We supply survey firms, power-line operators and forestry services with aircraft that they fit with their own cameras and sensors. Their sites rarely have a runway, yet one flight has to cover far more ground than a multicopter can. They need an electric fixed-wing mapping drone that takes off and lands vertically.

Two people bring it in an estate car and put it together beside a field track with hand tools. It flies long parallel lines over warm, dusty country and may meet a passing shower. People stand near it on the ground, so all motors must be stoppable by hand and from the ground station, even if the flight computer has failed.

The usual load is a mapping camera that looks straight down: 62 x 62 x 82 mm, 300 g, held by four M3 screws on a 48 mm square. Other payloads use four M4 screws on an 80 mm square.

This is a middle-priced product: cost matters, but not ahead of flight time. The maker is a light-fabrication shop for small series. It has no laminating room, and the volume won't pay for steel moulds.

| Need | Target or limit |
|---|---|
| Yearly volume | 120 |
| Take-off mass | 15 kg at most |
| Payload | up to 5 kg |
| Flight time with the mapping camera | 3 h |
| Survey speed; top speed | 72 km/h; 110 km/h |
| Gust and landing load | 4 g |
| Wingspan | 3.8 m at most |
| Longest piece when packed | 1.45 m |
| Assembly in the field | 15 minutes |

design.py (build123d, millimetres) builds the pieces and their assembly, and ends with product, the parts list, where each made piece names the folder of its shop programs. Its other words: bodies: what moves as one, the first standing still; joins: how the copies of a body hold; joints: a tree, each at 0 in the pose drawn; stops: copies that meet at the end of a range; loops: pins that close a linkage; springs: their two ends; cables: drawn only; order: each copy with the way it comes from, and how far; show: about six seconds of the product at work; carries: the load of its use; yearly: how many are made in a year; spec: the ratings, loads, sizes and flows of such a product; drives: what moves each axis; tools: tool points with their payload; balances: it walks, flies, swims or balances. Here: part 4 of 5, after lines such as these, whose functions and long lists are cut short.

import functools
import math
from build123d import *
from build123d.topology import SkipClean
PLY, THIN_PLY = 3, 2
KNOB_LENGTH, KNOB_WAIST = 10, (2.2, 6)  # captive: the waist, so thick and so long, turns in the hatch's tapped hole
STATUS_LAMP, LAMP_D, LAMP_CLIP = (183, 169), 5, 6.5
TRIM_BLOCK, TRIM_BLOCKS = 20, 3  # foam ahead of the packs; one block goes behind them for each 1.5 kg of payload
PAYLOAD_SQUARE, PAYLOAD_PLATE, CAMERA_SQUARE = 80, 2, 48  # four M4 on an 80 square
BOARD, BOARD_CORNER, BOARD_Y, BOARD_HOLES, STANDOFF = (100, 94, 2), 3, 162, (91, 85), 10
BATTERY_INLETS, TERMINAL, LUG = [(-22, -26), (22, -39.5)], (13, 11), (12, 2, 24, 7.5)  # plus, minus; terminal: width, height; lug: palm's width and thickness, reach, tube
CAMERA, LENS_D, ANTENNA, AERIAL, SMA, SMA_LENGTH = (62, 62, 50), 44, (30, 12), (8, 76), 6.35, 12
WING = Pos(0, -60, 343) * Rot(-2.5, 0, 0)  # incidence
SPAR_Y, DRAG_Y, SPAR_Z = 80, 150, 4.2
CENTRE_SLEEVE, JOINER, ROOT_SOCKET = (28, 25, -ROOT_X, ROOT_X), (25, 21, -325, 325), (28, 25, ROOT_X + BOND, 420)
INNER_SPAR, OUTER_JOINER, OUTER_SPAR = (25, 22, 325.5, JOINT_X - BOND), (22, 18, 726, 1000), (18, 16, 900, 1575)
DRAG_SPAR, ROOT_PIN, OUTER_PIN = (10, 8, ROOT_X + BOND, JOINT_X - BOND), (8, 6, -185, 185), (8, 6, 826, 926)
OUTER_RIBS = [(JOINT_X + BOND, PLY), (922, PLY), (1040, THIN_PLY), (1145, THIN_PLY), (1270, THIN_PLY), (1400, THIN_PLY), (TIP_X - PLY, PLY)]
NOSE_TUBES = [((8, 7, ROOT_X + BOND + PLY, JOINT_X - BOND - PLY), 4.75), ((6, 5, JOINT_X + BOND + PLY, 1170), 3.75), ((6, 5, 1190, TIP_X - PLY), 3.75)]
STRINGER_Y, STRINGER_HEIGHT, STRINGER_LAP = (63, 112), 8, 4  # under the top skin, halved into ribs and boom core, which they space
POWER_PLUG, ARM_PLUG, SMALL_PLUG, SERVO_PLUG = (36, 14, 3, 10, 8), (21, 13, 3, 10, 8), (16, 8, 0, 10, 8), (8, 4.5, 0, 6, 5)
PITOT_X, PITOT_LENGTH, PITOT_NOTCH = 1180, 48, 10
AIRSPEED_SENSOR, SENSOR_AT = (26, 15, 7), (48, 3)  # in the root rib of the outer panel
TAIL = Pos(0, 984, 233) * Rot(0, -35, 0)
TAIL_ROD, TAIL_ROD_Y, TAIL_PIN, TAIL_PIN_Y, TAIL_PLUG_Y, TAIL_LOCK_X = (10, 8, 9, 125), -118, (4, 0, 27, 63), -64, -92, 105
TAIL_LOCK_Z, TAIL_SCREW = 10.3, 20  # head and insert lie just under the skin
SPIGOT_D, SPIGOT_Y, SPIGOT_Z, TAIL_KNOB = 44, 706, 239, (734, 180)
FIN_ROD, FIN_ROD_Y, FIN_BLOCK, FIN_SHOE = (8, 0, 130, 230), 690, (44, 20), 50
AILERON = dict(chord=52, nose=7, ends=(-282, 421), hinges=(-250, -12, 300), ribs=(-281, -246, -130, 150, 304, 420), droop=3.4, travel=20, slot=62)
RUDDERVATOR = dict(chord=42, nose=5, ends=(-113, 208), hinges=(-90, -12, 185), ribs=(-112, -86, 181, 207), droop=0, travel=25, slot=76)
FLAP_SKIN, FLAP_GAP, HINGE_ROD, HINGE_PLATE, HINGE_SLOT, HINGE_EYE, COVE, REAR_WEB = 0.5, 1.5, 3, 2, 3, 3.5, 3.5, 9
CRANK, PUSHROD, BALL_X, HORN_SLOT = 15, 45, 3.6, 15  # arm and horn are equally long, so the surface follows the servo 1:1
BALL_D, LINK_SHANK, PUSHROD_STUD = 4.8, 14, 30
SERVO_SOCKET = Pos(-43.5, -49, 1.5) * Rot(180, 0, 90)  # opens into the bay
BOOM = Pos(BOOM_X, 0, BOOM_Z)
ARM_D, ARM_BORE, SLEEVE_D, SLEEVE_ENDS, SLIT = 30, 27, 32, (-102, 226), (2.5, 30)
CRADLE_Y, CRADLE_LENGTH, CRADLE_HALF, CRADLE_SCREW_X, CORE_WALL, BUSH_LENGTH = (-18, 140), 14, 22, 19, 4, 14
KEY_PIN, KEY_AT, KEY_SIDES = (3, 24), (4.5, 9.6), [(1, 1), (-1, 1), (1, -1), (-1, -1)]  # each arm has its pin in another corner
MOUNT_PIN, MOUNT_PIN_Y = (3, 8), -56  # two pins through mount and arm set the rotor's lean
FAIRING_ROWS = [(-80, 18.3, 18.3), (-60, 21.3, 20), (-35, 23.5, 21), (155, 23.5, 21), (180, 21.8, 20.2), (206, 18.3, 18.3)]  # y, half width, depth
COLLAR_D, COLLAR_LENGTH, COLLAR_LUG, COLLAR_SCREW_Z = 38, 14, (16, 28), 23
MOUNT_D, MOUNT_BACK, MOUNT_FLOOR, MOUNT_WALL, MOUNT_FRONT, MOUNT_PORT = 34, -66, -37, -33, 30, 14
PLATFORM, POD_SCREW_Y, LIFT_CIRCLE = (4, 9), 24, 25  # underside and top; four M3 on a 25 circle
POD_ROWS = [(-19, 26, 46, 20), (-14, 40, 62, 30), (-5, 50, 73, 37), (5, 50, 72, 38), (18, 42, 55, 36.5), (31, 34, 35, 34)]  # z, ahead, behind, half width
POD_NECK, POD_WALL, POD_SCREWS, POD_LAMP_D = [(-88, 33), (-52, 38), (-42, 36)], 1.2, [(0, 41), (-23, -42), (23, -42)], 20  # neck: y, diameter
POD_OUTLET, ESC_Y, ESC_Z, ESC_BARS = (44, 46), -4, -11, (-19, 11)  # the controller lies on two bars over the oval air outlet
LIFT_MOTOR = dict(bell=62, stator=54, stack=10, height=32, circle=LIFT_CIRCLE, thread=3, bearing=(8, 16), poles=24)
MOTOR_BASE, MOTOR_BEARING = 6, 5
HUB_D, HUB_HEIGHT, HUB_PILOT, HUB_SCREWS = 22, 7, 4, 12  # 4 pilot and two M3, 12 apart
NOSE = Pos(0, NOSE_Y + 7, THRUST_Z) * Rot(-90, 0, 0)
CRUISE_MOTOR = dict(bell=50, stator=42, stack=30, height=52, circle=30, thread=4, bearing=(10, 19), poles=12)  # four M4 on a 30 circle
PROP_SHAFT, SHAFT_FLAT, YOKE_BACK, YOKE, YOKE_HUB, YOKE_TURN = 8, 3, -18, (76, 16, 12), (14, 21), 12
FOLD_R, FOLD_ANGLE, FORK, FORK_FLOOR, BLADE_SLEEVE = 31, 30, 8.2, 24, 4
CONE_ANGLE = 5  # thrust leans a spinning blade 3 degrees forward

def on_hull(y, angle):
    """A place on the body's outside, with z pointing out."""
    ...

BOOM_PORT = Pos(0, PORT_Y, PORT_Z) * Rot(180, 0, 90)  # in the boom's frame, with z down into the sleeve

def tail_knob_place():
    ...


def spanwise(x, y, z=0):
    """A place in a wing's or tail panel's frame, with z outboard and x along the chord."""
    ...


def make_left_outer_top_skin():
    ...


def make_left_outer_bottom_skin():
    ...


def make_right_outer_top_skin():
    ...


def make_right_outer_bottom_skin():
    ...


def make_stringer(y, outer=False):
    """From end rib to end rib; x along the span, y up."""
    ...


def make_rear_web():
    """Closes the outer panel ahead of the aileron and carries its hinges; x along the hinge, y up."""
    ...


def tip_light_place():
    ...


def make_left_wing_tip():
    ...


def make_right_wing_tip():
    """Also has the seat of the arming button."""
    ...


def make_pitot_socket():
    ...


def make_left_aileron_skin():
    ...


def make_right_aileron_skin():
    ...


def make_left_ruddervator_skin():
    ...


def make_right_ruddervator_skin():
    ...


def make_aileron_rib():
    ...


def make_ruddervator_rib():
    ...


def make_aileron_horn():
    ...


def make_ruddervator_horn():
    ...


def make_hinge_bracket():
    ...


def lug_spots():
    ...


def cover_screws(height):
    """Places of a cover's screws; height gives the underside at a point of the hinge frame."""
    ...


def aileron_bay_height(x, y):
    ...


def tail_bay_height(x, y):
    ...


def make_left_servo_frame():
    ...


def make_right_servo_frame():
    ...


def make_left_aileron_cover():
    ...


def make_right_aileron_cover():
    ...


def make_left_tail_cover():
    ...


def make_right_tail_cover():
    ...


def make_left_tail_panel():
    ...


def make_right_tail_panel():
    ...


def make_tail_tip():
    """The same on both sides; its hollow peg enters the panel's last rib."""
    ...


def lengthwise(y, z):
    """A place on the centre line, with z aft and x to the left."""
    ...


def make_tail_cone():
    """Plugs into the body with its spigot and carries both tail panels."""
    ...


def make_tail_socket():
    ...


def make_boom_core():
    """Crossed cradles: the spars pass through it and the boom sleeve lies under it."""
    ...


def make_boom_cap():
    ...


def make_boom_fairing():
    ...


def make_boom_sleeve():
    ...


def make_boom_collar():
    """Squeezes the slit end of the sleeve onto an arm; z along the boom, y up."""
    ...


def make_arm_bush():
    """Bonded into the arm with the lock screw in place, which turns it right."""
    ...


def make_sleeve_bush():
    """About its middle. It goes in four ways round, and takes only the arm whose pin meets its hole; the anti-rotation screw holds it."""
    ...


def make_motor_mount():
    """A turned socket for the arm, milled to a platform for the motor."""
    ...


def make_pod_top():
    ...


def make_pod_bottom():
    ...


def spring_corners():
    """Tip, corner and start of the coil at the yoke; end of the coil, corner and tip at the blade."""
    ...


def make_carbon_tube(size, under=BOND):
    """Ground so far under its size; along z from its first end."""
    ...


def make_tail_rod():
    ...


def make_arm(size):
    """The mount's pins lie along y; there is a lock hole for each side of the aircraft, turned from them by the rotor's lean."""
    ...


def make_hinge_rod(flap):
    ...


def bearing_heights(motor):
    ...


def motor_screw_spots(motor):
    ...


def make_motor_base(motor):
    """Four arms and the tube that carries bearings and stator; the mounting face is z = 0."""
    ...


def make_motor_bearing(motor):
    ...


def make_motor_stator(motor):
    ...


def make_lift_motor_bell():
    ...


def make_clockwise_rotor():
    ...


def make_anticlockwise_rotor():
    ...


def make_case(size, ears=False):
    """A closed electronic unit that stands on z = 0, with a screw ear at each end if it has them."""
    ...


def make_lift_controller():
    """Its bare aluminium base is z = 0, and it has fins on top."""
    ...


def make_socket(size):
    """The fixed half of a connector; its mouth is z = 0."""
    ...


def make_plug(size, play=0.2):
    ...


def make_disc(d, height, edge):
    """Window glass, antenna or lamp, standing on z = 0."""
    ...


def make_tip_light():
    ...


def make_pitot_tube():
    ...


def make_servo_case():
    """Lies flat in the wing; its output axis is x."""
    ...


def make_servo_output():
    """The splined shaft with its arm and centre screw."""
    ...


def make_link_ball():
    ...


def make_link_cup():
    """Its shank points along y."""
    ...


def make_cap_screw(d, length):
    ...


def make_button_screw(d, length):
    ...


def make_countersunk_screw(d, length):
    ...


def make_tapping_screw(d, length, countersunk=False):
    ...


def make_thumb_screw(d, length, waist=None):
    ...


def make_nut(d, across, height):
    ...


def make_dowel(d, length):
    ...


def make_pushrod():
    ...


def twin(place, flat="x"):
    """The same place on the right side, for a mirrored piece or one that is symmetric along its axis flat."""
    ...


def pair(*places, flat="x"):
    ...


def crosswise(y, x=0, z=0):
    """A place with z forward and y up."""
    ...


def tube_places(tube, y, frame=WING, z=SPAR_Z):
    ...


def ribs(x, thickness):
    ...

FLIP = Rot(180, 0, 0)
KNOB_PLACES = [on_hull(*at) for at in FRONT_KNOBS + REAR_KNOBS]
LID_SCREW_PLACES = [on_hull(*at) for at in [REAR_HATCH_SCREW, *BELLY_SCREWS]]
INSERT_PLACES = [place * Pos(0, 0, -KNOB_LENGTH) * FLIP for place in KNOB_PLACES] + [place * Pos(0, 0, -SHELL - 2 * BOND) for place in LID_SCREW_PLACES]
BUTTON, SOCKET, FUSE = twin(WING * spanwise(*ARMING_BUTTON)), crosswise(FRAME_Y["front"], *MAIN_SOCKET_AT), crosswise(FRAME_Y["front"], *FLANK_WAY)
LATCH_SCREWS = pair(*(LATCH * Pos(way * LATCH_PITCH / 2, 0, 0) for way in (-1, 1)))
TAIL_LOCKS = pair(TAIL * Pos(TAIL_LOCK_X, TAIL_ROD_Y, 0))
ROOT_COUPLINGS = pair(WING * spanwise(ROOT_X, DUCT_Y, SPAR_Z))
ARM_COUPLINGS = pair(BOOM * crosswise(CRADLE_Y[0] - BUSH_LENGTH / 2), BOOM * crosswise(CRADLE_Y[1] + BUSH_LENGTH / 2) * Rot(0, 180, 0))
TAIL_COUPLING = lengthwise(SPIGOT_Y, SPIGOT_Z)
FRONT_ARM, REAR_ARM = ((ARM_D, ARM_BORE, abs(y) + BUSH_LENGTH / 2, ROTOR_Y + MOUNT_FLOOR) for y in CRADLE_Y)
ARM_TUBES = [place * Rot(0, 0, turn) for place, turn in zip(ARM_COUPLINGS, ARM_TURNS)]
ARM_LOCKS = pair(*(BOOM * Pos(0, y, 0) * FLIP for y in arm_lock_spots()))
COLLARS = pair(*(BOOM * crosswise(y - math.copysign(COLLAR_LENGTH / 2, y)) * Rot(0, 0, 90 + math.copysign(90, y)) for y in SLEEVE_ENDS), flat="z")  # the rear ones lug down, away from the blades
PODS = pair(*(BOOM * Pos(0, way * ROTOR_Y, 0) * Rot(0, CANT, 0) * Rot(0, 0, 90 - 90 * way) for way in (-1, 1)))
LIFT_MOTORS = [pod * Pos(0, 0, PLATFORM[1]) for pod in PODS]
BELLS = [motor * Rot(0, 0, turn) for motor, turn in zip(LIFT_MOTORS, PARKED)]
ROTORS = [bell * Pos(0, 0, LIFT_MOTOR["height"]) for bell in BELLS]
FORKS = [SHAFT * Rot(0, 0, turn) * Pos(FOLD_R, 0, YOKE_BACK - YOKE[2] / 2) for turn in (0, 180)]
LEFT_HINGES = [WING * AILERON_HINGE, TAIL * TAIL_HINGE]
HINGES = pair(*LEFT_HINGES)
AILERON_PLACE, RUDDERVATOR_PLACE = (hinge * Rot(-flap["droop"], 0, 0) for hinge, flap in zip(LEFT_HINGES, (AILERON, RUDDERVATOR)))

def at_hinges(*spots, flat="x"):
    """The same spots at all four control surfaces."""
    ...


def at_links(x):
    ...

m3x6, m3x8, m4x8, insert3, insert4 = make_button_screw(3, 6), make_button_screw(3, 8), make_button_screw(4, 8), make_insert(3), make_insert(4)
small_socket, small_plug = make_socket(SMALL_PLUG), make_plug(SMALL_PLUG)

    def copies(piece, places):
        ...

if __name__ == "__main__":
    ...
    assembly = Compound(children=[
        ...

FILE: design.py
        *copies(make_carbon_tube(OUTER_PIN), tube_places(OUTER_PIN, DRAG_Y)),  # Outer pin
        *ribs(*OUTER_RIBS[0]),  # Rib G
        *ribs(*OUTER_RIBS[1]),  # Rib H
        *ribs(*OUTER_RIBS[2]),  # Rib I
        *ribs(*OUTER_RIBS[3]),  # Rib J
        *ribs(*OUTER_RIBS[4]),  # Rib K
        *ribs(*OUTER_RIBS[5]),  # Rib L
        *ribs(*OUTER_RIBS[6]),  # Rib M
        *copies(make_carbon_tube(NOSE_TUBES[1][0]), tube_places(*NOSE_TUBES[1], z=0)),  # Middle nose tube
        *copies(make_carbon_tube(NOSE_TUBES[2][0]), tube_places(*NOSE_TUBES[2], z=0)),  # Outer nose tube
        *copies(make_stringer(STRINGER_Y[0], outer=True), pair(WING * crosswise(STRINGER_Y[0]), flat="z")),  # Outer stringer
        *copies(make_rear_web(), pair(HINGES[0] * crosswise(-REAR_WEB - PLY / 2), flat="z")),  # Rear web
        WING * make_left_outer_top_skin(),  # Left outer top skin
        WING * make_left_outer_bottom_skin(),  # Left outer bottom skin
        WING * make_right_outer_top_skin(),  # Right outer top skin
        WING * make_right_outer_bottom_skin(),  # Right outer bottom skin
        WING * make_left_wing_tip(),  # Left wing tip
        WING * make_right_wing_tip(),  # Right wing tip
        *copies(make_tip_light(), pair(WING * tip_light_place())),  # Tip light
        WING * Pos(PITOT_X, 0, 0) * make_pitot_socket(),  # Pitot socket
        WING * crosswise(20, PITOT_X) * make_pitot_tube(),  # Pitot tube
        WING * spanwise(OUTER_RIBS[0][0], *SENSOR_AT) * make_case(AIRSPEED_SENSOR),  # Airspeed sensor
        HINGES[0] * make_left_servo_frame(),  # Left servo frame
        HINGES[2] * make_right_servo_frame(),  # Right servo frame

        Location() * make_tail_socket(),  # Tail socket
        Location() * make_tail_cone(),  # Tail cone
        TAIL_COUPLING * small_socket,  # Tail cable socket
        TAIL_COUPLING * small_plug,  # Tail cable plug
        Pos(0.2 - SPIGOT_D / 2, TAIL_KNOB[0], SPIGOT_Z) * Rot(0, -90, 0) * insert4,  # Spigot insert
        tail_knob_place() * Pos(0, 0, 0.3) * make_thumb_screw(4, 25),  # Tail knob
        *copies(make_tail_rod(), tube_places(TAIL_ROD, TAIL_ROD_Y, TAIL, 0)),  # Tail rod
        *copies(make_carbon_tube(TAIL_PIN), tube_places(TAIL_PIN, TAIL_PIN_Y, TAIL, 0)),  # Tail pin
        TAIL * make_left_tail_panel(),  # Left tail panel
        twin(TAIL) * make_right_tail_panel(),  # Right tail panel
        *copies(make_tail_tip(), pair(TAIL, flat="z")),  # Tail tip
        *copies(insert3, [place * Pos(0, 0, TAIL_LOCK_Z) for place in TAIL_LOCKS]),  # Tail insert
        *copies(make_countersunk_screw(3, TAIL_SCREW), [place * Pos(0, 0, -TAIL_LOCK_Z) * FLIP for place in TAIL_LOCKS]),  # Tail screw

        AILERON_PLACE * make_left_aileron_skin(),  # Left aileron skin
        twin(AILERON_PLACE) * make_right_aileron_skin(),  # Right aileron skin
        *copies(make_aileron_rib(), pair(*(AILERON_PLACE * spanwise(x, 0) for x in AILERON["ribs"]), flat="z")),  # Aileron rib
        *copies(make_aileron_horn(), pair(AILERON_PLACE * spanwise(0, 0), flat="z")),  # Aileron horn
        *copies(make_hinge_rod(AILERON), pair(AILERON_PLACE * spanwise(AILERON["ends"][0], 0))),  # Aileron rod
        RUDDERVATOR_PLACE * make_left_ruddervator_skin(),  # Left ruddervator skin
        twin(RUDDERVATOR_PLACE) * make_right_ruddervator_skin(),  # Right ruddervator skin
        *copies(make_ruddervator_rib(), pair(*(RUDDERVATOR_PLACE * spanwise(x, 0) for x in RUDDERVATOR["ribs"]), flat="z")),  # Ruddervator rib
        *copies(make_ruddervator_horn(), pair(RUDDERVATOR_PLACE * spanwise(0, 0), flat="z")),  # Ruddervator horn
        *copies(make_hinge_rod(RUDDERVATOR), pair(RUDDERVATOR_PLACE * spanwise(RUDDERVATOR["ends"][0], 0))),  # Ruddervator rod
        *copies(make_hinge_bracket(), pair(*(hinge * spanwise(x, 0) for hinge, flap in zip(LEFT_HINGES, (AILERON, RUDDERVATOR)) for x in flap["hinges"]), flat="z")),  # Hinge bracket
        *copies(make_servo_case(), at_hinges(Pos(0, -PUSHROD, 0), flat="z")),  # Servo case
        *copies(make_servo_output(), at_hinges(Pos(0, -PUSHROD, 0), flat="y")),  # Servo output
        *copies(make_tapping_screw(2.2, 6.5), at_hinges(*(Pos(x, y, -1) * FLIP for x, y in lug_spots()))),  # Servo screw
        *copies(make_socket(SERVO_PLUG), at_hinges(SERVO_SOCKET)),  # Servo socket
        *copies(make_plug(SERVO_PLUG, play=-0.03), at_hinges(SERVO_SOCKET)),  # Servo plug
        *copies(make_link_ball(), at_links(BALL_X)),  # Link ball
        *copies(make_link_cup(), at_hinges(spanwise(BALL_X, -PUSHROD, -CRANK) * Rot(0, 0, -90), spanwise(BALL_X, 0, -CRANK) * Rot(0, 0, 90))),  # Link cup
        *copies(make_pushrod(), at_hinges(Pos(BALL_X, 0, 0) * lengthwise((PUSHROD_STUD - PUSHROD) / 2, -CRANK))),  # Pushrod
        *copies(make_cap_screw(2, 10), at_links(2 * BALL_X - HINGE_PLATE / 2)),  # Link screw
        *copies(make_nut(2, 4, 2.2), [place * FLIP for place in at_links(-HINGE_PLATE / 2)]),  # Link nut
        HINGES[0] * make_left_aileron_cover(),  # Left aileron cover
        HINGES[1] * make_left_tail_cover(),  # Left tail cover
        HINGES[2] * make_right_aileron_cover(),  # Right aileron cover
        HINGES[3] * make_right_tail_cover(),  # Right tail cover
        *copies(make_tapping_screw(2, 8, countersunk=True), pair(*(hinge * spot for hinge, height in zip(LEFT_HINGES, (aileron_bay_height, tail_bay_height)) for spot in cover_screws(height)))),  # Cover screw

        *copies(make_boom_core(), pair(BOOM)),  # Boom core
        *copies(make_boom_sleeve(), pair(BOOM)),  # Boom sleeve
        *copies(make_socket(POWER_PLUG), pair(BOOM * BOOM_PORT)),  # Boom socket
        *copies(make_plug(POWER_PLUG), pair(BOOM * BOOM_PORT)),  # Boom plug
        *copies(make_boom_cap(), pair(*(BOOM * Pos(0, y, 0) for y in CRADLE_Y))),  # Boom cap

        *copies(make_tapping_screw(2.9, 16), pair(*(BOOM * Pos(x, y, -6) * FLIP for y in CRADLE_Y for x in (-CRADLE_SCREW_X, CRADLE_SCREW_X)))),  # Cap screw
        *copies(make_boom_fairing(), pair(BOOM)),  # Boom fairing
        *copies(make_tapping_screw(2.9, 13), pair(*(BOOM * Pos(0, y, -FAIRING_ROWS[2][2]) * FLIP for y in CRADLE_Y))),  # Anti-rotation screw
        *copies(make_boom_collar(), COLLARS),  # Boom collar
        *copies(make_cap_screw(4, 16), [collar * spanwise(COLLAR_LUG[0] / 2, COLLAR_SCREW_Z) for collar in COLLARS]),  # Collar screw
        *copies(make_sleeve_bush(), [place * Pos(0, 0, -BUSH_LENGTH / 2) * Rot(90 - 90 * y, 90 - 90 * x, 0) for place, (x, y) in zip(ARM_COUPLINGS, KEY_SIDES)]),  # Sleeve bush
        *copies(make_socket(ARM_PLUG), ARM_COUPLINGS),  # Arm socket
        *copies(make_plug(ARM_PLUG), ARM_COUPLINGS),  # Arm plug
        *copies(make_arm_bush(), ARM_COUPLINGS),  # Arm bush
        *copies(make_dowel(*KEY_PIN), [place * Pos(x * KEY_AT[0], y * KEY_AT[1], -KEY_PIN[1] / 2) for place, (x, y) in zip(ARM_COUPLINGS, KEY_SIDES)]),  # Key pin
        *copies(insert4, [lock * Pos(0, 0, ARM_BORE / 2 - 0.45) for lock in ARM_LOCKS]),  # Arm insert
        *copies(m4x8, [lock * Pos(0, 0, SLEEVE_D / 2) for lock in ARM_LOCKS]),  # Arm screw
        *copies(make_arm(FRONT_ARM), ARM_TUBES[0::2]),  # Front arm
        *copies(make_arm(REAR_ARM), ARM_TUBES[1::2]),  # Rear arm
        *copies(make_motor_mount(), PODS),  # Motor mount
        *copies(make_dowel(*MOUNT_PIN), [pod * Pos(0, MOUNT_PIN_Y, z) for pod in PODS for z in (MOUNT_D / 2 - MOUNT_PIN[1], -MOUNT_D / 2)]),  # Mount pin
        *copies(make_motor_base(LIFT_MOTOR), LIFT_MOTORS),  # Lift motor base
        *copies(make_motor_bearing(LIFT_MOTOR), [motor * Pos(0, 0, z) for motor in LIFT_MOTORS for z in bearing_heights(LIFT_MOTOR)]),  # Lift motor bearing
        *copies(make_motor_stator(LIFT_MOTOR), LIFT_MOTORS),  # Lift motor stator
        *copies(make_lift_motor_bell(), BELLS),  # Lift motor bell
        *copies(make_countersunk_screw(3, 10), [pod * Pos(x, y, PLATFORM[0]) * FLIP for pod in PODS for x, y in motor_screw_spots(LIFT_MOTOR)]),  # Motor screw
        *copies(make_lift_controller(), [pod * Pos(0, ESC_Y, ESC_Z) for pod in PODS]),  # Lift speed controller
        *copies(make_pod_bottom(), PODS),  # Pod bottom
        *copies(make_pod_top(), PODS),  # Pod top
        *copies(make_disc(POD_LAMP_D, 5, 2), [pod * Pos(0, ESC_Y, POD_ROWS[0][0] + 4) * FLIP for pod in PODS]),  # Pod lamp
        *copies(make_cap_screw(3, 8), [pod * Pos(0, POD_SCREW_Y, PLATFORM[0] - 3) * FLIP for pod in PODS]),  # Pod bolt
        *copies(make_tapping_screw(2.2, 9.5), [pod * Pos(x, y, -3) * FLIP for pod in PODS for x, y in POD_SCREWS]),  # Pod screw
        *copies(make_clockwise_rotor(), ROTORS[0::3]),  # Clockwise rotor
        *copies(make_anticlockwise_rotor(), ROTORS[1:3]),  # Anticlockwise rotor
        *copies(make_button_screw(3, 12), [rotor * Pos(way * HUB_SCREWS / 2, 0, HUB_HEIGHT) for rotor in ROTORS for way in (-1, 1)]),  # Rotor screw
    ])


# ======== The product ========

HANDS = ("Left", "Right")
LIFT_NAMES = ("front left rotor", "rear left rotor", "front right rotor", "rear right rotor")
SURFACE_NAMES = ("left aileron", "left ruddervator", "right aileron", "right ruddervator")
ROTOR_COPIES = ("Clockwise rotor-1", "Anticlockwise rotor-1", "Anticlockwise rotor-2", "Clockwise rotor-2")  # so that reaction and lean yaw the same way
UP, DOWN, AFT, FORWARD, LEFT, RIGHT = (0, 0, 1), (0, 0, -1), (0, 1, 0), (0, -1, 0), (1, 0, 0), (-1, 0, 0)
GREY, BLACK = "#cfd1d3 paint", "black plastic"


def point(place, at=(0, 0, 0)):
    return list((place * Pos(*at)).position)


def way(place, direction):
    return list((place * Pos(*direction)).position - place.position)


def nth(piece, index=0, count=1):
    """The copies of a piece that make up set number index, with count to a set; a * in its name stands for the hand."""
    if "*" in piece:
        return [piece.replace("*", HANDS[index]) + "-1"]
    return [f"{piece}-{index * count + k + 1}" for k in range(count)]


def each(index, *pieces):
    return [copy for piece in pieces for copy in nth(piece, index)]


def both(*pieces):
    return [f"{hand} {piece}" for piece in pieces for hand in HANDS]


def made(material, finish, *pieces):
    return {piece: {"folder": piece.lower().replace(" ", "_"), "material": material, "finish": finish} for piece in pieces}


def standard(designation, *pieces):
    return {piece: {"bought": designation} for piece in pieces}


def bought(what, material, finish, grams, *threads):
    return {"bought": what, "material": material, "finish": finish, "grams": grams, **({"threads": list(threads)} if threads else {})}


def thread(d, start, depth, male=False):
    pitch = {2: 0.4, 3: 0.5, 4: 0.7, 6: 1, SMA: 0.7}[d]
    return {"male": male, "d": d, "pitch": pitch, "from": list(start), "to": [start[0], start[1], start[2] + depth]}


def carbon(size, more=""):
    d, bore, first, last = size
    what = f"carbon tube {d} x {bore}" if bore else f"carbon rod {d}"
    return bought(f"{what}, {last - first:.0f} long{more}", "carbon fibre", BLACK, round(0.00155 * math.pi / 4 * (d * d - bore * bore) * (last - first), 1))


def outrunner(name, what, motor, grams, *threads):
    mounting = [thread(motor["thread"], (x, y, 0), MOTOR_BASE) for x, y in motor_screw_spots(motor)]
    return {f"{name} motor base": bought(what, "aluminium 7075", "black anodised", grams[0], *mounting),
            f"{name} motor bearing": bought(what, "bearing steel", "steel", grams[1]),
            f"{name} motor stator": bought(what, "copper on silicon steel", "copper", grams[2]),
            f"{name} motor bell": bought(what, "aluminium and steel", "black anodised", grams[3], *threads)}


ARMING_SWITCH, SERVO_NAME, BALL_LINK = "arming and stop switch, sealed latching push button 12 mm, 2 A", "wing servo 10 mm, 7.4 V, steel gears 300:1, 1.2 N m", "ball link M2, ball 4.8"
PIECES = {
    **made("ABS", GREY, *both("body half", "inner top skin", "inner bottom skin", "outer top skin", "outer bottom skin", "aileron skin", "ruddervator skin")),
    **made("PA12", GREY, "Front hatch", "Rear hatch", "Belly cover", "Chin panel", "Fin", "Tail cone", "Tail tip", "Boom fairing", "Pod top", "Pod bottom",
           *both("root fairing", "wing tip", "tail panel", "aileron cover", "tail cover")),
    **made("PA12", BLACK, "Front sill", "Rear sill", "Belly sill", "Gear block", "Gear pad", "Foot", "Fin block", "Nose ring", "Root lock", "Inner latch block", "Outer latch block", "Pitot socket", "Tail socket",
           "Boom core", "Boom cap", "Sleeve bush", "Arm bush", *both("vent grille", "servo frame"), *(f"Seam strip {letter}" for letter in "ABCDEFG")),
    **made("plywood", "birch", "Nose frame", "Front frame", "Rear frame", "Bay frame", "Tail frame", "Wing web", "Battery tray", "Pack stop", "Pack gate", "Centre deck", "Rear deck",
           "Rear web", "Front stringer", "Rear stringer", "Outer stringer", "Aileron rib", "Ruddervator rib", *(f"Rib {letter}" for letter in "ABCDEFGHIJKLM")),
    **made("phenolic laminate", BLACK, "Aileron horn", "Ruddervator horn", "Hinge bracket"),
    **made("aluminium 6061-T6", "black anodised", "Motor mount", "Web doubler"),
    **made("aluminium 7075-T6", "black paint", "Gear arch"),
    **made("aluminium 6061-T6", GREY, "Boom sleeve"),
    **made("aluminium 6061-T6", "aluminium", "Payload plate", "Firewall", "Wing latch", "Spinner", "Boom collar", "Antenna shelf"),
    **made("aluminium 7075-T6", "black anodised", "Yoke"),
    **made("foam", "black rubber", "Damping pad", "Trim block"),
    **made("spring steel", "steel", "Fold spring"),
    **made("FR4", "green plastic", "Power board"),

    "Centre sleeve": carbon(CENTRE_SLEEVE), "Wing joiner": carbon(JOINER), "Root pin": carbon(ROOT_PIN), "Root tube": carbon(ROOT_SOCKET), "Inner spar": carbon(INNER_SPAR),
    "Drag spar": carbon(DRAG_SPAR), "Outer joiner": carbon(OUTER_JOINER), "Outer spar": carbon(OUTER_SPAR), "Outer pin": carbon(OUTER_PIN), "Tail rod": carbon(TAIL_ROD, ", cross-drilled"),
    "Tail pin": carbon(TAIL_PIN), "Fin rod": carbon(FIN_ROD), "Aileron rod": carbon((HINGE_ROD, 0, *AILERON["ends"])), "Ruddervator rod": carbon((HINGE_ROD, 0, *RUDDERVATOR["ends"])),
    "Front arm": {**carbon(FRONT_ARM, ", cross-drilled"), "finish": GREY}, "Rear arm": {**carbon(REAR_ARM, ", cross-drilled"), "finish": GREY},
    **{f"{where} nose tube": carbon(size) for where, (size, _) in zip(("Inner", "Middle", "Outer"), NOSE_TUBES)},

    **outrunner("Lift", "brushless outrunner motor 5410, 170 KV, 44.4 V, 40 A", LIFT_MOTOR, (36, 4, 106, 80), *(thread(3, (x, 0, LIFT_MOTOR["height"]), -6) for x in (HUB_SCREWS / 2, -HUB_SCREWS / 2))),
    **outrunner("Cruise", "brushless outrunner motor 4230, 190 KV, 44.4 V, 36 A", CRUISE_MOTOR, (42, 5, 168, 120), thread(4, (0, 0, YOKE_BACK - YOKE_HUB[1] + 0.5), 9)),
    "Clockwise rotor": bought("carbon propeller 21 x 7, clockwise", "carbon fibre", BLACK, 42),
    "Anticlockwise rotor": bought("carbon propeller 21 x 7, anticlockwise", "carbon fibre", BLACK, 42),
    "Cruise blade": bought("folding carbon propeller blade 19 x 12, root 8, hole 4", "carbon fibre", "#33373c plastic", 20),
    "Blade sleeve": bought("spacer sleeve 4 x 3.1 x 8.2", "stainless steel 303", "steel", 0.3),
    "Spring arbor": bought("aluminium round spacer M3 x 5, plain, outside 6", "aluminium", "aluminium", 0.27),
    "Spring washer": bought("large or penny washer ISO7093 M3, 9 x 0.8, zinc steel", "mild steel", "zinc steel", 0.35),
    "Lift speed controller": bought("sealed brushless speed controller 12S, 40 A, with isolated input, brake and 12 V lamp output", "aluminium and FR4", "black anodised", 32),
    "Cruise speed controller": bought("brushless speed controller 12S, 60 A, with isolated input and brake, current limit set to 36 A", "aluminium and FR4", "black anodised", 55),
    "Servo case": bought(SERVO_NAME, "aluminium", "black anodised", 25),
    "Servo output": bought(SERVO_NAME, "steel and aluminium", "black anodised", 3),
    "Link ball": bought(BALL_LINK, "brass", "brass", 0.4),
    "Link cup": bought(BALL_LINK, "PA6", BLACK, 0.3, {"male": False, "d": 2, "pitch": 0.4, "from": [0, LINK_SHANK, 0], "to": [0, 6, 0]}),
    "Battery pack": bought("lithium pack 6S, 22.2 V, 30 Ah, with protection and thermistor", "lithium cells", "#2b3a55 plastic", 2450),
    "Battery strap": {**bought("hook-and-loop strap 20 x 600, with buckle", "webbing", BLACK, 12), "flexible": True},
    "Main socket": bought("twin QS8 anti-spark panel socket, in series, 110 A, 250 A for 60 s", "PA6", "blue plastic", 52),
    "Pack plug": bought("QS8 plug, 110 A, 250 A for 60 s", "PA6", "blue plastic", 20),
    "Main fuse holder": bought("panel fuse box with cover, bolt-down fuse 200 A and blade fuse 15 A, 58 V", "PA6", BLACK, 42),
    "Battery terminal": bought("board power terminal M6, 240 A", "brass", "tin", 12, thread(6, (0, 0, TERMINAL[1]), 1 - TERMINAL[1])),
    "Battery lug": bought("bare ring terminal 16 mm2, M6", "tinned copper", "tin", 4.9),
    "Motor socket": bought("XT60 upright board socket, 60 A", "PA6", "yellow plastic", 3.5),
    "Motor plug": bought("XT60 plug with cap, 60 A", "PA6", "yellow plastic", 4.5),
    "Grommet": {**bought("push-in rubber grommet for a 30 mm hole, bore 24, 3 mm panel", "rubber", "black rubber", 2.6), "flexible": True},
    "Cable clip": bought("self-adhesive cable clip, for bundles to 12 mm", "PA6", BLACK, 0.6),
    "Nose cable clip": bought("self-adhesive cable clip, for bundles to 8 mm", "PA6", BLACK, 0.3),
    **{f"{where} {half}": bought(f"{kind} {half}, {pins}", "PA6", BLACK, grams) for half in ("socket", "plug") for where, kind, pins, grams in (
        ("Root", "blind-mate", "4 x 40 A and 10 signal pins", 10), ("Boom", "blind-mate", "4 x 40 A and 10 signal pins", 10), ("Arm", "XT90 2+2", "2 x 45 A and 2 signal pins", 6),
        ("Panel", "blind-mate", "8 signal pins of 5 A", 3), ("Tail cable", "blind-mate", "8 signal pins of 5 A", 3), ("Servo", "keyed servo", "3 pins of 3 A", 0.4))},
    "Autopilot": bought("autopilot with inertial sensors, compass, barometer, logger and two output rails, 5 V", "aluminium and FR4", "#d06a1f plastic", 75),
    "RTK receiver": bought("dual-antenna RTK receiver, 5 V", "aluminium and FR4", "black anodised", 60),
    "Data radio": bought("data and video radio with a switched output, 12 V", "aluminium and FR4", "aluminium", 55),
    "Satellite antenna": bought("multi-band satellite antenna 30 mm", "ABS", BLACK, 14),
    "Radio aerial": bought("right-angle dipole aerial with long SMA bulkhead", "TPE and brass", BLACK, 12, thread(SMA, (0, 0, 0), -SMA_LENGTH, True)),
    "Aerial nut": bought("SMA bulkhead nut 1/4-36", "brass", "brass", 0.5, thread(SMA, (0, 0, 0), 2)),
    "Mapping camera": bought("mapping camera 26 MP with 25 mm lens, 12 V", "magnesium and glass", BLACK, 300,
                             *(thread(3, (x * CAMERA_SQUARE / 2, y * CAMERA_SQUARE / 2, 0), -6) for x in (1, -1) for y in (1, -1))),
    "Camera window": bought("optical window 50 x 2", "glass", "clear", 10),
    "Payload mount": bought("half of a two-piece rubber mount 12 x 4, bore 6, for an 8 mm hole in a 2 mm plate", "rubber", "black rubber", 0.4),
    "Mount sleeve": bought("spacer sleeve 6 x 4.3 x 10", "stainless steel 303", "steel", 1.1),
    "Payload post": bought("hexagon standoff M4 x 10, female-female, 7 across flats, brass", "brass", "brass", 2.78, thread(4, (0, 0, 0), 5), thread(4, (0, 0, STANDOFF), -5)),
    "Mount washer": bought("large or penny washer ISO7093 M4, 12 x 1, zinc steel", "mild steel", "zinc steel", 0.77),
    "Standoff": bought("hexagon standoff M3 x 10, female-female, 5.5 across flats, brass", "brass", "brass", 1.76, thread(3, (0, 0, 0), 5), thread(3, (0, 0, STANDOFF), -5)),
    "Pitot tube": bought("pitot-static tube 4 x 68", "aluminium", "aluminium", 3),
    "Airspeed sensor": bought("differential pressure sensor, 5 V", "FR4", "green plastic", 4),
    "Tip light": bought("navigation light, LED 7.4 V 1 W", "PC", "#7d8790 plastic", 7),
    "Pod lamp": bought("position lamp 20 mm, LED 12 V 1 W", "PC", "white plastic", 2.5),
    "Arming switch": bought(ARMING_SWITCH, "stainless steel 304", "black anodised", 5),
    "Arming button": bought(ARMING_SWITCH, "stainless steel 304", "black anodised", 0.8),
    "Hatch knob": bought("captive knurled thumb screw M3 x 10, with collar and waist, head 12 x 7.5", "stainless steel 303", "blackened steel", 3.5,
                         thread(3, (0, 0, -KNOB_WAIST[1]), KNOB_WAIST[1] - KNOB_LENGTH, True)),
    "Tail knob": bought("knurled thumb screw M4 x 25, with collar, head 16 x 9.5", "stainless steel 303", "blackened steel", 9, thread(4, (0, 0, 0), -25, True)),
    **standard("LED 5", "Status lamp"),
    "Lamp clip": {**bought("panel clip for a 5 mm LED, hole 6.5", "PA6", BLACK, 0.1), "flexible": True},
    **standard("INSERT M3x4", "Sill insert", "Latch insert", "Tail insert"),
    **standard("INSERT M4x6", "Gear insert", "Root insert", "Spigot insert", "Arm insert"),
    **standard("ISO2338 3x24", "Key pin"), **standard("ISO2338 3x8", "Mount pin"),
    **standard("ISO7380 M3x6", "Hatch screw", "Board screw", "Unit screw", "Camera screw"),
    **standard("ISO7380 M3x8", "Standoff screw", "Latch screw"),
    **standard("ISO7380 M3x12", "Rotor screw"), **standard("ISO7380 M3x22", "Blade screw"), **standard("ISO7380 M4x8", "Firewall screw", "Mount screw", "Arm screw"),
    **standard("ISO7380 M4x16", "Plate screw"), **standard("ISO7380 M6x10", "Lug screw"),
    **standard("ISO4762 M2x10", "Link screw"), **standard("ISO4762 M3x8", "Pod bolt"),
    **standard("ISO4762 M4x16", "Collar screw"), **standard("ISO4762 M4x20", "Gear bolt"),
    **standard("ISO10642 M3x10", "Motor screw"), **standard("ISO10642 M3x20", "Tail screw"), **standard("ISO10642 M4x16", "Root screw", "Spinner screw"),
    **standard("ISO4026 M4x5", "Yoke set screw"),
    **standard("TAPPING 2.2x6.5", "Servo screw"), **standard("TAPPING 2.2x9.5", "Pod screw"), **standard("TAPPING 2.9x13", "Anti-rotation screw"), **standard("TAPPING 2.9x16", "Cap screw"),
    **standard("WOOD 2x8", "Cover screw"),
    **standard("ISO10511 M2", "Link nut"),
    **standard("ROD M2x30", "Pushrod"),
}

bodies, joins, joints, loops, stops, springs, drives, order = {"airframe": ["Left body half-1"]}, [], [], [], [], [], [], []


def join(how, these, those):
    joins.extend([a, b, how] for a in these for b in those)


def join_each(how, these, those):
    joins.extend([a, b, how] for a, b in zip(these, those))


def hinge_joint(name, on, place, axis, **more):
    joints.append({"name": name, "type": "hinge", "on": on, "moves": name, "at": point(place), "axis": way(place, axis), **more})


def put(copies, direction=None, travel=30, place=Location()):
    return {"put": copies, "from": way(place, direction), "travel": travel} if direction else {"put": copies}


def put_each(copies, places, travel=20):
    """Screws and inserts, each along its own axis."""
    return [put([copy], UP, travel, place) for copy, place in zip(copies, places)]


def group(name, *steps):
    order.append({"group": name, "steps": list(steps)})
    return ["@" + name]


# ---- Control surfaces
def control_surface(k):
    """Builds surface k aside; gives the steps that hang it on its panel and link its servo."""
    name, hinge, side, tail = SURFACE_NAMES[k], HINGES[k], k // 2, k % 2
    flap, kind = (RUDDERVATOR, "Ruddervator") if tail else (AILERON, "Aileron")
    out = RIGHT if side else LEFT
    inward = LEFT if side else RIGHT
    skin, flap_ribs, lever, pin = nth(f"* {kind.lower()} skin", side), nth(f"{kind} rib", side, len(flap["ribs"])), nth(f"{kind} horn", side), nth(f"{kind} rod", side)
    balls, cups, screws, nuts = (nth(piece, k, 2) for piece in ("Link ball", "Link cup", "Link screw", "Link nut"))
    brackets = nth("Hinge bracket", k, 3)
    bodies[name] = [*skin, *flap_ribs, *lever, *pin, balls[1], screws[1], nuts[1]]
    bodies[name + " servo"] = [*nth("Servo output", k), balls[0], screws[0], nuts[0]]
    bodies[name + " pushrod"] = [*cups, *nth("Pushrod", k)]
    join("glue", skin + pin, flap_ribs + lever)
    join("glue", brackets, nth("* tail panel" if tail else "Rear web", side))
    join("glue", nth("Servo socket", k), nth("* tail panel" if tail else "* servo frame", side))
    join("press", nth("Servo plug", k), nth("Servo socket", k))  # plugged: its sprung contacts hold it
    hinge_joint(name + " servo", "airframe", hinge * Pos(0, -PUSHROD, 0), LEFT, range=[-flap["travel"], flap["travel"]])
    hinge_joint(name + " pushrod", name + " servo", hinge * Pos(out[0] * BALL_X, -PUSHROD, -CRANK), LEFT)
    hinge_joint(name, "airframe", hinge, LEFT)
    loops.append({"between": [name + " pushrod", name], "type": "ball", "at": point(hinge, (out[0] * BALL_X, 0, -CRANK)), "axis": way(hinge, LEFT)})
    drives.append({"joint": name + " servo", "by": each(k, "Servo case", "Servo output"), "rated": 0.8, "peak": 1.2, "speed": 400})
    surface = group(name, put(skin), put(flap_ribs[:2], inward, 60, hinge), put(flap_ribs[2:], out, 320, hinge), put(lever, DOWN, 30, hinge),
                    put(brackets, FORWARD, 30, hinge), put(pin, out, 720, hinge))
    link = group(name + " pushrod", put(nth("Pushrod", k)), put([cups[0], balls[0]], FORWARD, 20, hinge), put([cups[1], balls[1]], AFT, 20, hinge))
    servo = group(name + " servo", put(each(k, "Servo case", "Servo output")), put(link, out, 20, hinge), put(screws[:1], out, 20, hinge), put(nuts[:1], inward, 5, hinge))
    return [put(surface, AFT, 30, hinge), put(servo, DOWN, 40, hinge), put(nth("Servo screw", k, 2), DOWN, 20, hinge), put(screws[1:], out, 20, hinge), put(nuts[1:], inward, 5, hinge),
            put(nth("Servo socket", k), DOWN, 25, hinge), put(nth("Servo plug", k), DOWN, 20, hinge), put(nth("* tail cover" if tail else "* aileron cover", side), DOWN, 30, hinge), put(nth("Cover screw", k, 4), DOWN, 20, hinge)]


def lift_arm(k):
    name, pod, coupling = LIFT_NAMES[k], PODS[k], ARM_COUPLINGS[k]
    tube, mount = nth("Rear arm" if k % 2 else "Front arm", k // 2), nth("Motor mount", k)
    motor = each(k, "Lift motor base", "Lift motor stator", "Lift motor bell") + nth("Lift motor bearing", k, 2)
    bodies[name] = [*nth("Lift motor bell", k), ROTOR_COPIES[k], *nth("Rotor screw", k, 2)]
    pins = nth("Mount pin", k, 2)
    join("glue", mount, tube + pins)
    join("glue", nth("Arm bush", k), tube + each(k, "Arm plug", "Key pin"))
    join("press", nth("Arm insert", k), nth("Arm bush", k))  # knurled and set hot
    join("glue", nth("Pod bottom", k), each(k, "Pod lamp", "Lift speed controller"))  # with silicone, which is cut to change them
    join("clamp", nth("Boom sleeve", k // 2), tube + nth("Boom collar", k))
    hinge_joint(name, "airframe", LIFT_MOTORS[k], UP)
    drives.append({"joint": name, "by": each(k, "Lift motor stator", "Lift motor bell"), "rated": 1.2, "peak": 2.2, "speed": 36000})
    bush = group(name + " arm bush", put(nth("Arm bush", k)), put(nth("Arm insert", k), UP, 15, ARM_LOCKS[k]), put(each(k, "Arm plug", "Key pin"), DOWN, 30, coupling))
    bottom = group(name + " pod bottom", put(nth("Pod bottom", k)), put(nth("Pod lamp", k), DOWN, 20, pod), put(nth("Lift speed controller", k), UP, 30, pod))
    return group(name + " arm", put(tube), put(bush, DOWN, 40, coupling), put(mount, AFT, 50, pod), put(pins[:1], UP, 15, pod), put(pins[1:], DOWN, 15, pod), put(motor, UP, 30, pod),
                 put(nth("Motor screw", k, 4), DOWN, 20, pod), put(bottom, DOWN, 40, pod), put(nth("Pod bolt", k), DOWN, 40, pod), put(nth("Pod top", k), UP, 60, pod), put(nth("Pod screw", k, 3), DOWN, 40, pod),
                 put([ROTOR_COPIES[k]], UP, 30, pod), put(nth("Rotor screw", k, 2), UP, 20, pod))


# ---- Wing panels
def latch_block(k):
    anchor = nth("Outer latch block" if k % 2 else "Inner latch block", k // 2)
    join("press", nth("Latch insert", k), anchor)  # knurled and set hot
    return group(f"latch block {k + 1}", put(anchor), put(nth("Latch insert", k), UP, 15, LATCH_SCREWS[k]))


def inner_panel(side):
    out, inward = (RIGHT, LEFT) if side else (LEFT, RIGHT)
    root_ribs, far_ribs, skins = each(side, "Rib A", "Rib B", "Rib C"), each(side, "Rib D", "Rib E", "Rib F"), each(side, "* inner bottom skin", "* inner top skin")
    core, sleeve = nth("Boom core", side), nth("Boom sleeve", side)
    join("glue", skins + nth("Drag spar", side), root_ribs + far_ribs + core)
    join("glue", skins, nth("Inner latch block", side))
    join("glue", skins[:1], skins[1:] + nth("Root lock", side))
    join("glue", nth("Root tube", side), root_ribs + nth("Inner spar", side))
    join("glue", nth("Inner spar", side), far_ribs + core)
    join_each("glue", [root_ribs[0], far_ribs[-1]], nth("Root plug", side) + nth("Panel socket", 2 * side))
    stringers, nose = each(side, "Front stringer", "Rear stringer"), nth("Inner nose tube", side)
    join("glue", stringers + nose, skins[1:] + root_ribs[1:] + far_ribs[:-1])
    join("glue", nose, skins[:1])
    join_each("glue", core + sleeve, each(side, "Boom socket", "Boom plug"))
    join_each("glue", nth("Sleeve bush", side, 2), nth("Arm socket", side, 2))
    boom = group(f"{HANDS[side].lower()} boom sleeve", put(sleeve), put(nth("Boom plug", side), UP, 15),
                 *(put(nth(piece, k), UP, 120, ARM_COUPLINGS[k]) for piece in ("Sleeve bush", "Arm socket") for k in (2 * side, 2 * side + 1)))
    skin = group(f"{HANDS[side].lower()} inner bottom skin", put(skins[:1]), put(nth("Root lock", side), UP, 30, WING), put(latch_block(2 * side), UP, 40, WING))
    return group(f"{HANDS[side].lower()} inner panel", put(nth("Inner spar", side)), put(nth("Root tube", side), inward, 120), put(root_ribs, inward, 280), put(core + far_ribs, out, 400),
                 put(nth("Drag spar", side), inward, 770), put(nth("Root plug", side), inward, 20), put(nth("Panel socket", 2 * side), out, 20),
                 put(nth("Boom socket", side), UP, 40), put(stringers, UP, 20, WING), put(nose, FORWARD, 20, WING),
                 put(skin, DOWN, 60, WING), put(skins[1:], UP, 50, WING), put(boom, DOWN, 40), put(nth("Boom cap", side, 2), DOWN, 30), put(nth("Cap screw", side, 4), DOWN, 40),
                 put(nth("Boom fairing", side), DOWN, 70), put(nth("Anti-rotation screw", side, 2), DOWN, 20),
                 *(put(nth("Boom collar", k), UP, 30, ARM_COUPLINGS[k]) for k in (2 * side, 2 * side + 1)))


def outer_panel(side):
    out, inward = (RIGHT, LEFT) if side else (LEFT, RIGHT)
    root_ribs, far_ribs, skins = each(side, "Rib G", "Rib H"), each(side, "Rib I", "Rib J", "Rib K", "Rib L", "Rib M"), each(side, "* outer bottom skin", "* outer top skin")
    web, frame, tip, spar = (nth(piece, side) for piece in ("Rear web", "* servo frame", "* wing tip", "Outer spar"))
    join("glue", skins, root_ribs + far_ribs + web + frame + tip + nth("Outer latch block", side))
    join("glue", skins[:1], skins[1:])
    join("glue", each(side, "Outer joiner", "Outer pin"), root_ribs)
    join("glue", spar + web, far_ribs)
    join("glue", spar, nth("Outer joiner", side) + tip)
    join("glue", tip, far_ribs[-1:] + nth("Tip light", side))
    join("glue", root_ribs[:1], nth("Panel plug", 2 * side))
    stringer, noses = nth("Outer stringer", side), each(side, "Middle nose tube", "Outer nose tube")
    join("glue", stringer, skins[1:] + root_ribs[1:] + far_ribs[:-1])
    join("glue", noses[:1], skins + root_ribs[1:] + far_ribs[:2])
    join("glue", noses[1:], skins + far_ribs[2:-1])
    pitot, sensor, button = [], [], []
    if side:
        join("glue", ["Arming switch-1"], tip)  # with silicone, which is cut to change it
        button = [put(["Arming switch-1", "Arming button-1"], UP, 40, BUTTON)]
    if side == 0:
        join("glue", ["Pitot socket-1"], skins + ["Pitot tube-1"])
        join("glue", ["Airspeed sensor-1"], root_ribs[:1])
        pitot, sensor = [put(["Pitot socket-1"], UP, 30, WING), put(["Pitot tube-1"], FORWARD, 50, WING)], [put(["Airspeed sensor-1"], inward, 15)]
    skin = group(f"{HANDS[side].lower()} outer bottom skin", put(skins[:1]), put(frame, UP, 40, WING), put(latch_block(2 * side + 1), UP, 40, WING), *pitot)
    return group(f"{HANDS[side].lower()} outer panel", put(spar), put(nth("Outer joiner", side), inward, 120), put(root_ribs, inward, 220), put(far_ribs, out, 560),
                 put(nth("Outer pin", side), inward, 70), put(nth("Panel plug", 2 * side), inward, 20), put(web, AFT, 20, HINGES[2 * side]), *sensor,
                 put(stringer, UP, 20, WING), put(noses, FORWARD, 20, WING),
                 put(skin, DOWN, 60, WING), put(skins[1:], UP, 50, WING), put(tip, out, 60), *button, put(nth("Tip light", side), FORWARD, 30, pair(WING * tip_light_place())[side]),
                 *control_surface(2 * side))


# ---- Tail
def tail_panel(side):
    place, panel = pair(TAIL)[side], nth("* tail panel", side)
    out, inward = (RIGHT, LEFT) if side else (LEFT, RIGHT)
    join("glue", panel, nth("Tail tip", side) + nth("Panel plug", 2 * side + 1))
    join("press", panel, nth("Tail insert", side))  # knurled and set hot
    join("glue", ["Tail cone-1"], each(side, "Tail rod", "Tail pin") + nth("Panel socket", 2 * side + 1))
    finished = group(f"{HANDS[side].lower()} tail panel", put(panel), put(nth("Tail insert", side), UP, 15, place), put(nth("Panel plug", 2 * side + 1), inward, 20, place),
                     put(nth("Tail tip", side), out, 20, place), *control_surface(2 * side + 1))
    return [put(each(side, "Tail rod", "Tail pin") + nth("Panel socket", 2 * side + 1), out, 60, place), put(finished, out, 100, place), put(nth("Tail screw", side), DOWN, 30, place)]


# ---- Body
HALVES, SILLS = ["Left body half-1", "Right body half-1"], each(0, "Front sill", "Rear sill", "Belly sill")
SILL_OF_INSERT = [SILLS[k] for k in (0, 0, 1, 1, 1, 2, 2, 2, 2)]
WEBS, SHELF_COPIES, STRIPS = nth("Wing web", 0, 2), nth("Antenna shelf", 0, 2), [f"Seam strip {letter}-1" for letter in "ABCDEFG"]
join("glue", HALVES[:1], HALVES[1:])
join("glue", HALVES, SILLS + STRIPS + each(0, "Nose frame", "Front frame", "Rear frame", "Bay frame", "Tail frame", "Nose ring", "Chin panel", "Gear block", "Gear pad", "Fin", "Fin block", "Tail socket"))
join("glue", WEBS, each(0, "Front frame", "Rear frame", "Centre sleeve", "Root pin", "Centre deck", "Pack stop", "Battery tray", "Gear block"))
join_each("glue", nth("Web doubler", 0, 2) * 2, WEBS + ["Centre sleeve-1"] * 2)
join("glue", ["Rear deck-1"], each(0, "Rear frame", "Bay frame"))
join("glue", ["Battery tray-1"], each(0, "Gear block", "Front frame", "Pack stop"))
join("rests", ["Pack gate-1"] + nth("Trim block", 0, TRIM_BLOCKS), ["Battery tray-1"])
join("glue", ["Tail socket-1"], each(0, "Tail frame", "Tail cable socket"))
join("glue", both("root fairing-1"), each(0, "Centre sleeve", "Root pin"))
join("glue", nth("Foot", 0, 2), ["Gear arch-1"])
join("glue", ["Fin block-1"], each(0, "Fin rod", "Tail frame", "Tail socket"))
join("glue", ["Fin rod-1"], ["Fin-1"])
join("glue", ["Front frame-1"], each(0, "Main socket", "Main fuse holder"))
join_each("snap", nth("Grommet", 0, 5) + ["Lamp clip-1"], WEBS[:1] * 2 + WEBS[1:] * 2 + ["Front frame-1"] + HALVES[1:])
join("solder", nth("Battery terminal", 0, 2) + nth("Motor socket", 0, 5), ["Power board-1"])
join_each("glue", HALVES * 2, both("vent grille-1", "root fairing-1"))
join_each("glue", both("root fairing-1"), nth("Root socket", 0, 2))
join_each("glue", SHELF_COPIES, each(0, "Nose frame", "Rear frame"))
join_each("glue", each(0, "Firewall", "Camera window", "Tail cable plug"), each(0, "Nose ring", "Belly cover", "Tail cone"))
join("press", ["Status lamp-1"], ["Lamp clip-1"])
# These stick on double-sided tape, and peel off to be changed
join("glue", nth("Damping pad", 0, 4), each(0, "Rear deck", "Autopilot"))
join_each("glue", nth("Satellite antenna", 0, 2) + ["Cruise speed controller-1"], SHELF_COPIES + ["Battery tray-1"])
join_each("glue", nth("Cable clip", 0, 4) + ["Nose cable clip-1"], HALVES[1:] * 3 + HALVES[:1] * 2)
# The inserts are knurled and set hot
join_each("press", nth("Sill insert", 0, 9), SILL_OF_INSERT)
join_each("press", nth("Root insert", 0, 2) + ["Spigot insert-1"], both("root fairing-1") + ["Tail cone-1"])
join("press", nth("Gear insert", 0, 4), ["Gear block-1"])
# These are plugged, and their sprung contacts hold them
join_each("press", nth("Pack plug", 0, 2) + nth("Motor plug", 0, 5), ["Main socket-1"] * 2 + nth("Motor socket", 0, 5))
join("tie", nth("Battery strap", 0, 2), nth("Battery pack", 0, 2) + ["Battery tray-1"])  # drawn tight through the buckle and shut by hook and loop

bodies["arming button"] = ["Arming button-1"]
joints.append({"name": "arming button", "type": "slide", "on": "airframe", "moves": "arming button", "at": point(BUTTON), "axis": way(BUTTON, DOWN), "range": [0, 1.5]})

# ---- Cruise drive: the blades swing out as it spins, and their springs fold them when it stops. Open, they reach the ground, so it runs only in the air.
# Its controller holds the motor to 36 A and 1.8 N m: about 5,800 rpm in a climb, and 7,000 only at top speed, where the propeller runs light
bodies["cruise propeller"] = each(0, "Cruise motor bell", "Yoke", "Yoke set screw", "Spinner", "Spinner screw")
bodies["cruise propeller"] += [copy for k in (0, 1) for copy in each(k, "Blade screw", "Blade sleeve", "Fold spring", "Spring arbor", "Spring washer")]
BLADES_OPEN = {f"cruise blade {k + 1}": 90 - FOLD_ANGLE for k in (0, 1)}
hinge_joint("cruise propeller", "airframe", NOSE, DOWN, after=BLADES_OPEN)
drives.append({"joint": "cruise propeller", "by": each(0, "Cruise motor stator", "Cruise motor bell"), "rated": 1.0, "peak": 1.8, "speed": 42000})
for k, (blade_name, swing) in enumerate(BLADES_OPEN.items()):
    bodies[blade_name] = nth("Cruise blade", k)
    hinge_joint(blade_name, "cruise propeller", FORKS[k], AFT, range=[0, swing + CONE_ANGLE], holds_by="load")
    stops.extend({"joint": blade_name, "at": end, "between": [*nth("Cruise blade", k), "Yoke-1"]} for end in (0, swing + CONE_ANGLE))
    springs.append({"copy": f"Fold spring-{k + 1}", "from": ["cruise propeller", point(FORKS[k], spring_corners()[0][0])], "to": [blade_name, point(FORKS[k], spring_corners()[1][-1])]})

# ---- Order of assembly: the structure is bonded into the left half and shut with the right; the equipment goes in through the hatches
sills = [group(sill.lower(), put([sill]), *(put([f"Sill insert-{k + 1}"], UP, 15, place) for k, place in enumerate(INSERT_PLACES) if SILL_OF_INSERT[k] == sill)) for sill in SILLS]
rear_deck = group("rear deck", put(["Rear deck-1"]), put(nth("Standoff", 1, 4) + nth("Damping pad", 0, 4), UP), put(nth("Standoff screw", 1, 4), DOWN))
centre_deck = group("centre deck", put(["Centre deck-1"]), put(nth("Standoff", 0, 4) + nth("Payload post", 0, 4), DOWN), put(nth("Standoff screw", 0, 4) + nth("Mount screw", 0, 4), UP))
webs = [group(f"web {k + 1}", put(WEBS[k:k + 1]), put(nth("Web doubler", k), inward, 10), put(nth("Grommet", k, 2), out, 15)) for k, (out, inward) in enumerate(((LEFT, RIGHT), (RIGHT, LEFT)))]
front_frame = group("front frame", put(["Front frame-1"]), put(each(0, "Main socket", "Main fuse holder") + ["Grommet-5"], FORWARD))
gear_block = group("gear block", put(["Gear block-1"]), put(nth("Gear insert", 0, 4), UP))
skeleton = group("skeleton", put(centre_deck), put(["Pack stop-1"], FORWARD, 15), put(webs[0], LEFT, 20), put(webs[1], RIGHT, 20), put(front_frame, FORWARD, 260),
                 put(["Battery tray-1"], FORWARD, 300), put(gear_block, DOWN, 40), put(["Rear frame-1"], AFT), put(rear_deck, AFT), put(["Bay frame-1"], AFT),
                 put(nth("Radio aerial", 0, 2), AFT), put(nth("Aerial nut", 0, 2), FORWARD, 12))
shelves = [group(f"shelf {k + 1}", put(SHELF_COPIES[k:k + 1]), put(nth("Satellite antenna", k), UP)) for k in (0, 1)]
nose_ring = group("nose ring", put(["Nose ring-1"]), put(["Firewall-1"], AFT))
tail_frame = group("tail frame", put(["Tail frame-1"]), put(["Tail socket-1"], AFT), put(["Tail cable socket-1", "Fin block-1"], FORWARD))
right_half = group("right half", put(HALVES[1:]), put(["Right vent grille-1"] + nth("Cable clip", 0, 3), LEFT),
                   put(["Lamp clip-1"], UP, 15, on_hull(*STATUS_LAMP)), put(["Status lamp-1"], DOWN, 20, on_hull(*STATUS_LAMP)))
fairings = [group(f"{hand.lower()} root fairing", put(nth("* root fairing", k)), put(nth("Root insert", k), DOWN, 15, WING), put(nth("Root socket", k), UP, 20, ROOT_COUPLINGS[k]))
            for k, hand in enumerate(HANDS)]
fin = group("fin", put(["Fin-1"]), put(["Fin rod-1"], UP, 90))
gear = group("landing gear", put(["Gear arch-1"]), put(nth("Foot", 0, 2), DOWN))
payload = group("payload", put(["Payload plate-1"]), put(["Mapping camera-1"], DOWN), put(nth("Camera screw", 0, 4) + nth("Payload mount", 0, 8)[0::2], UP),
                put(nth("Payload mount", 0, 8)[1::2], DOWN), put(nth("Mount sleeve", 0, 4), UP), put(nth("Mount washer", 0, 8)[0::2], UP))
power_board = group("power board", put(["Power board-1"]), put(nth("Battery terminal", 0, 2) + nth("Motor socket", 0, 5), DOWN))
belly_cover = group("belly cover", put(["Belly cover-1"]), put(["Camera window-1"], UP))
blades = [group(f"blade {k + 1}", put(nth("Cruise blade", k)), put(nth("Blade sleeve", k), AFT, 15, FORKS[k])) for k in (0, 1)]
yoke = group("yoke", put(["Yoke-1"]), *(step for k in (0, 1) for step in (
    put(blades[k], LEFT, 30, FORKS[k]), *(put(nth(piece, k), AFT, 25, FORKS[k]) for piece in ("Fold spring", "Spring arbor", "Spring washer", "Blade screw")))))
tail = group("tail", put(["Tail cone-1"]), put(["Spigot insert-1"], RIGHT, 15), put(["Tail cable plug-1"], FORWARD, 20), *tail_panel(0), *tail_panel(1))
inner_panels, outer_panels, arms = [inner_panel(k) for k in (0, 1)], [outer_panel(k) for k in (0, 1)], [lift_arm(k) for k in range(4)]
order += [put(HALVES[:1]), put(["Left vent grille-1", "Cable clip-4", "Nose cable clip-1"], RIGHT, 110),
          *(put(part, RIGHT, 220) for part in (*sills, STRIPS, skeleton + ["Chin panel-1"], ["Nose frame-1"], nose_ring, tail_frame)), put(right_half, RIGHT, 120),
          put(each(0, "Centre sleeve", "Root pin"), LEFT, 300), put(fairings[0], LEFT, 170), put(fairings[1], RIGHT, 170),
          put(fin, DOWN, 40), put(["Gear pad-1"], DOWN, 40), put(gear, DOWN), put(nth("Gear bolt", 0, 4), DOWN),
          {"put": each(0, "Cruise motor base", "Cruise motor stator", "Cruise motor bell") + nth("Cruise motor bearing", 0, 2), "path": [[0, 190, 0], [0, 0, 180]]},
          put(nth("Firewall screw", 0, 4), FORWARD), {"put": ["Cruise speed controller-1"], "path": [[0, 0, 10], [0, 60, 0], [0, 0, 180]]},
          {"put": shelves[0], "path": [[0, 45, 0], [0, 0, 100]]},
          *(put(part, DOWN, 120) for part in (power_board, nth("Board screw", 0, 4), nth("Battery lug", 0, 2), nth("Lug screw", 0, 2), nth("Motor plug", 0, 5),
                                              payload, nth("Mount washer", 0, 8)[1::2], nth("Plate screw", 0, 4))), put(belly_cover, DOWN),
          {"put": ["Autopilot-1"], "path": [[0, 0, 10], [0, 48, 0], [0, 0, 110]]}, {"put": shelves[1], "path": [[0, 5, 0], [0, 0, -10], [0, 55, 0], [0, 0, 70]]},
          put(each(0, "RTK receiver", "Data radio"), UP, 110), put(nth("Unit screw", 0, 4), UP, 110), put(["Rear hatch-1"], UP, 80),
          *put_each(nth("Hatch screw", 0, 5) + nth("Hatch knob", 1, 2), LID_SCREW_PLACES + KNOB_PLACES[2:]),
          put(tail, AFT, 100), put(["Tail knob-1"], RIGHT, 40), put(["Wing joiner-1"], LEFT, 520)]
for k, out in enumerate((LEFT, RIGHT)):
    order += [put(inner_panels[k], out, 220), put(nth("Root screw", k), DOWN, 30, WING), put(outer_panels[k], out, 170),
              put(nth("Wing latch", k), DOWN, 20, WING),  # in the field it stays on its slackened inboard screw and swings aside
              *put_each(nth("Latch screw", k, 2), LATCH_SCREWS[2 * k:])]
for k, arm in enumerate(arms):
    order += [put(arm, UP, 110, ARM_COUPLINGS[k]), put(nth("Arm screw", k), DOWN), put(nth("Collar screw", k), LEFT, 25, COLLARS[k])]
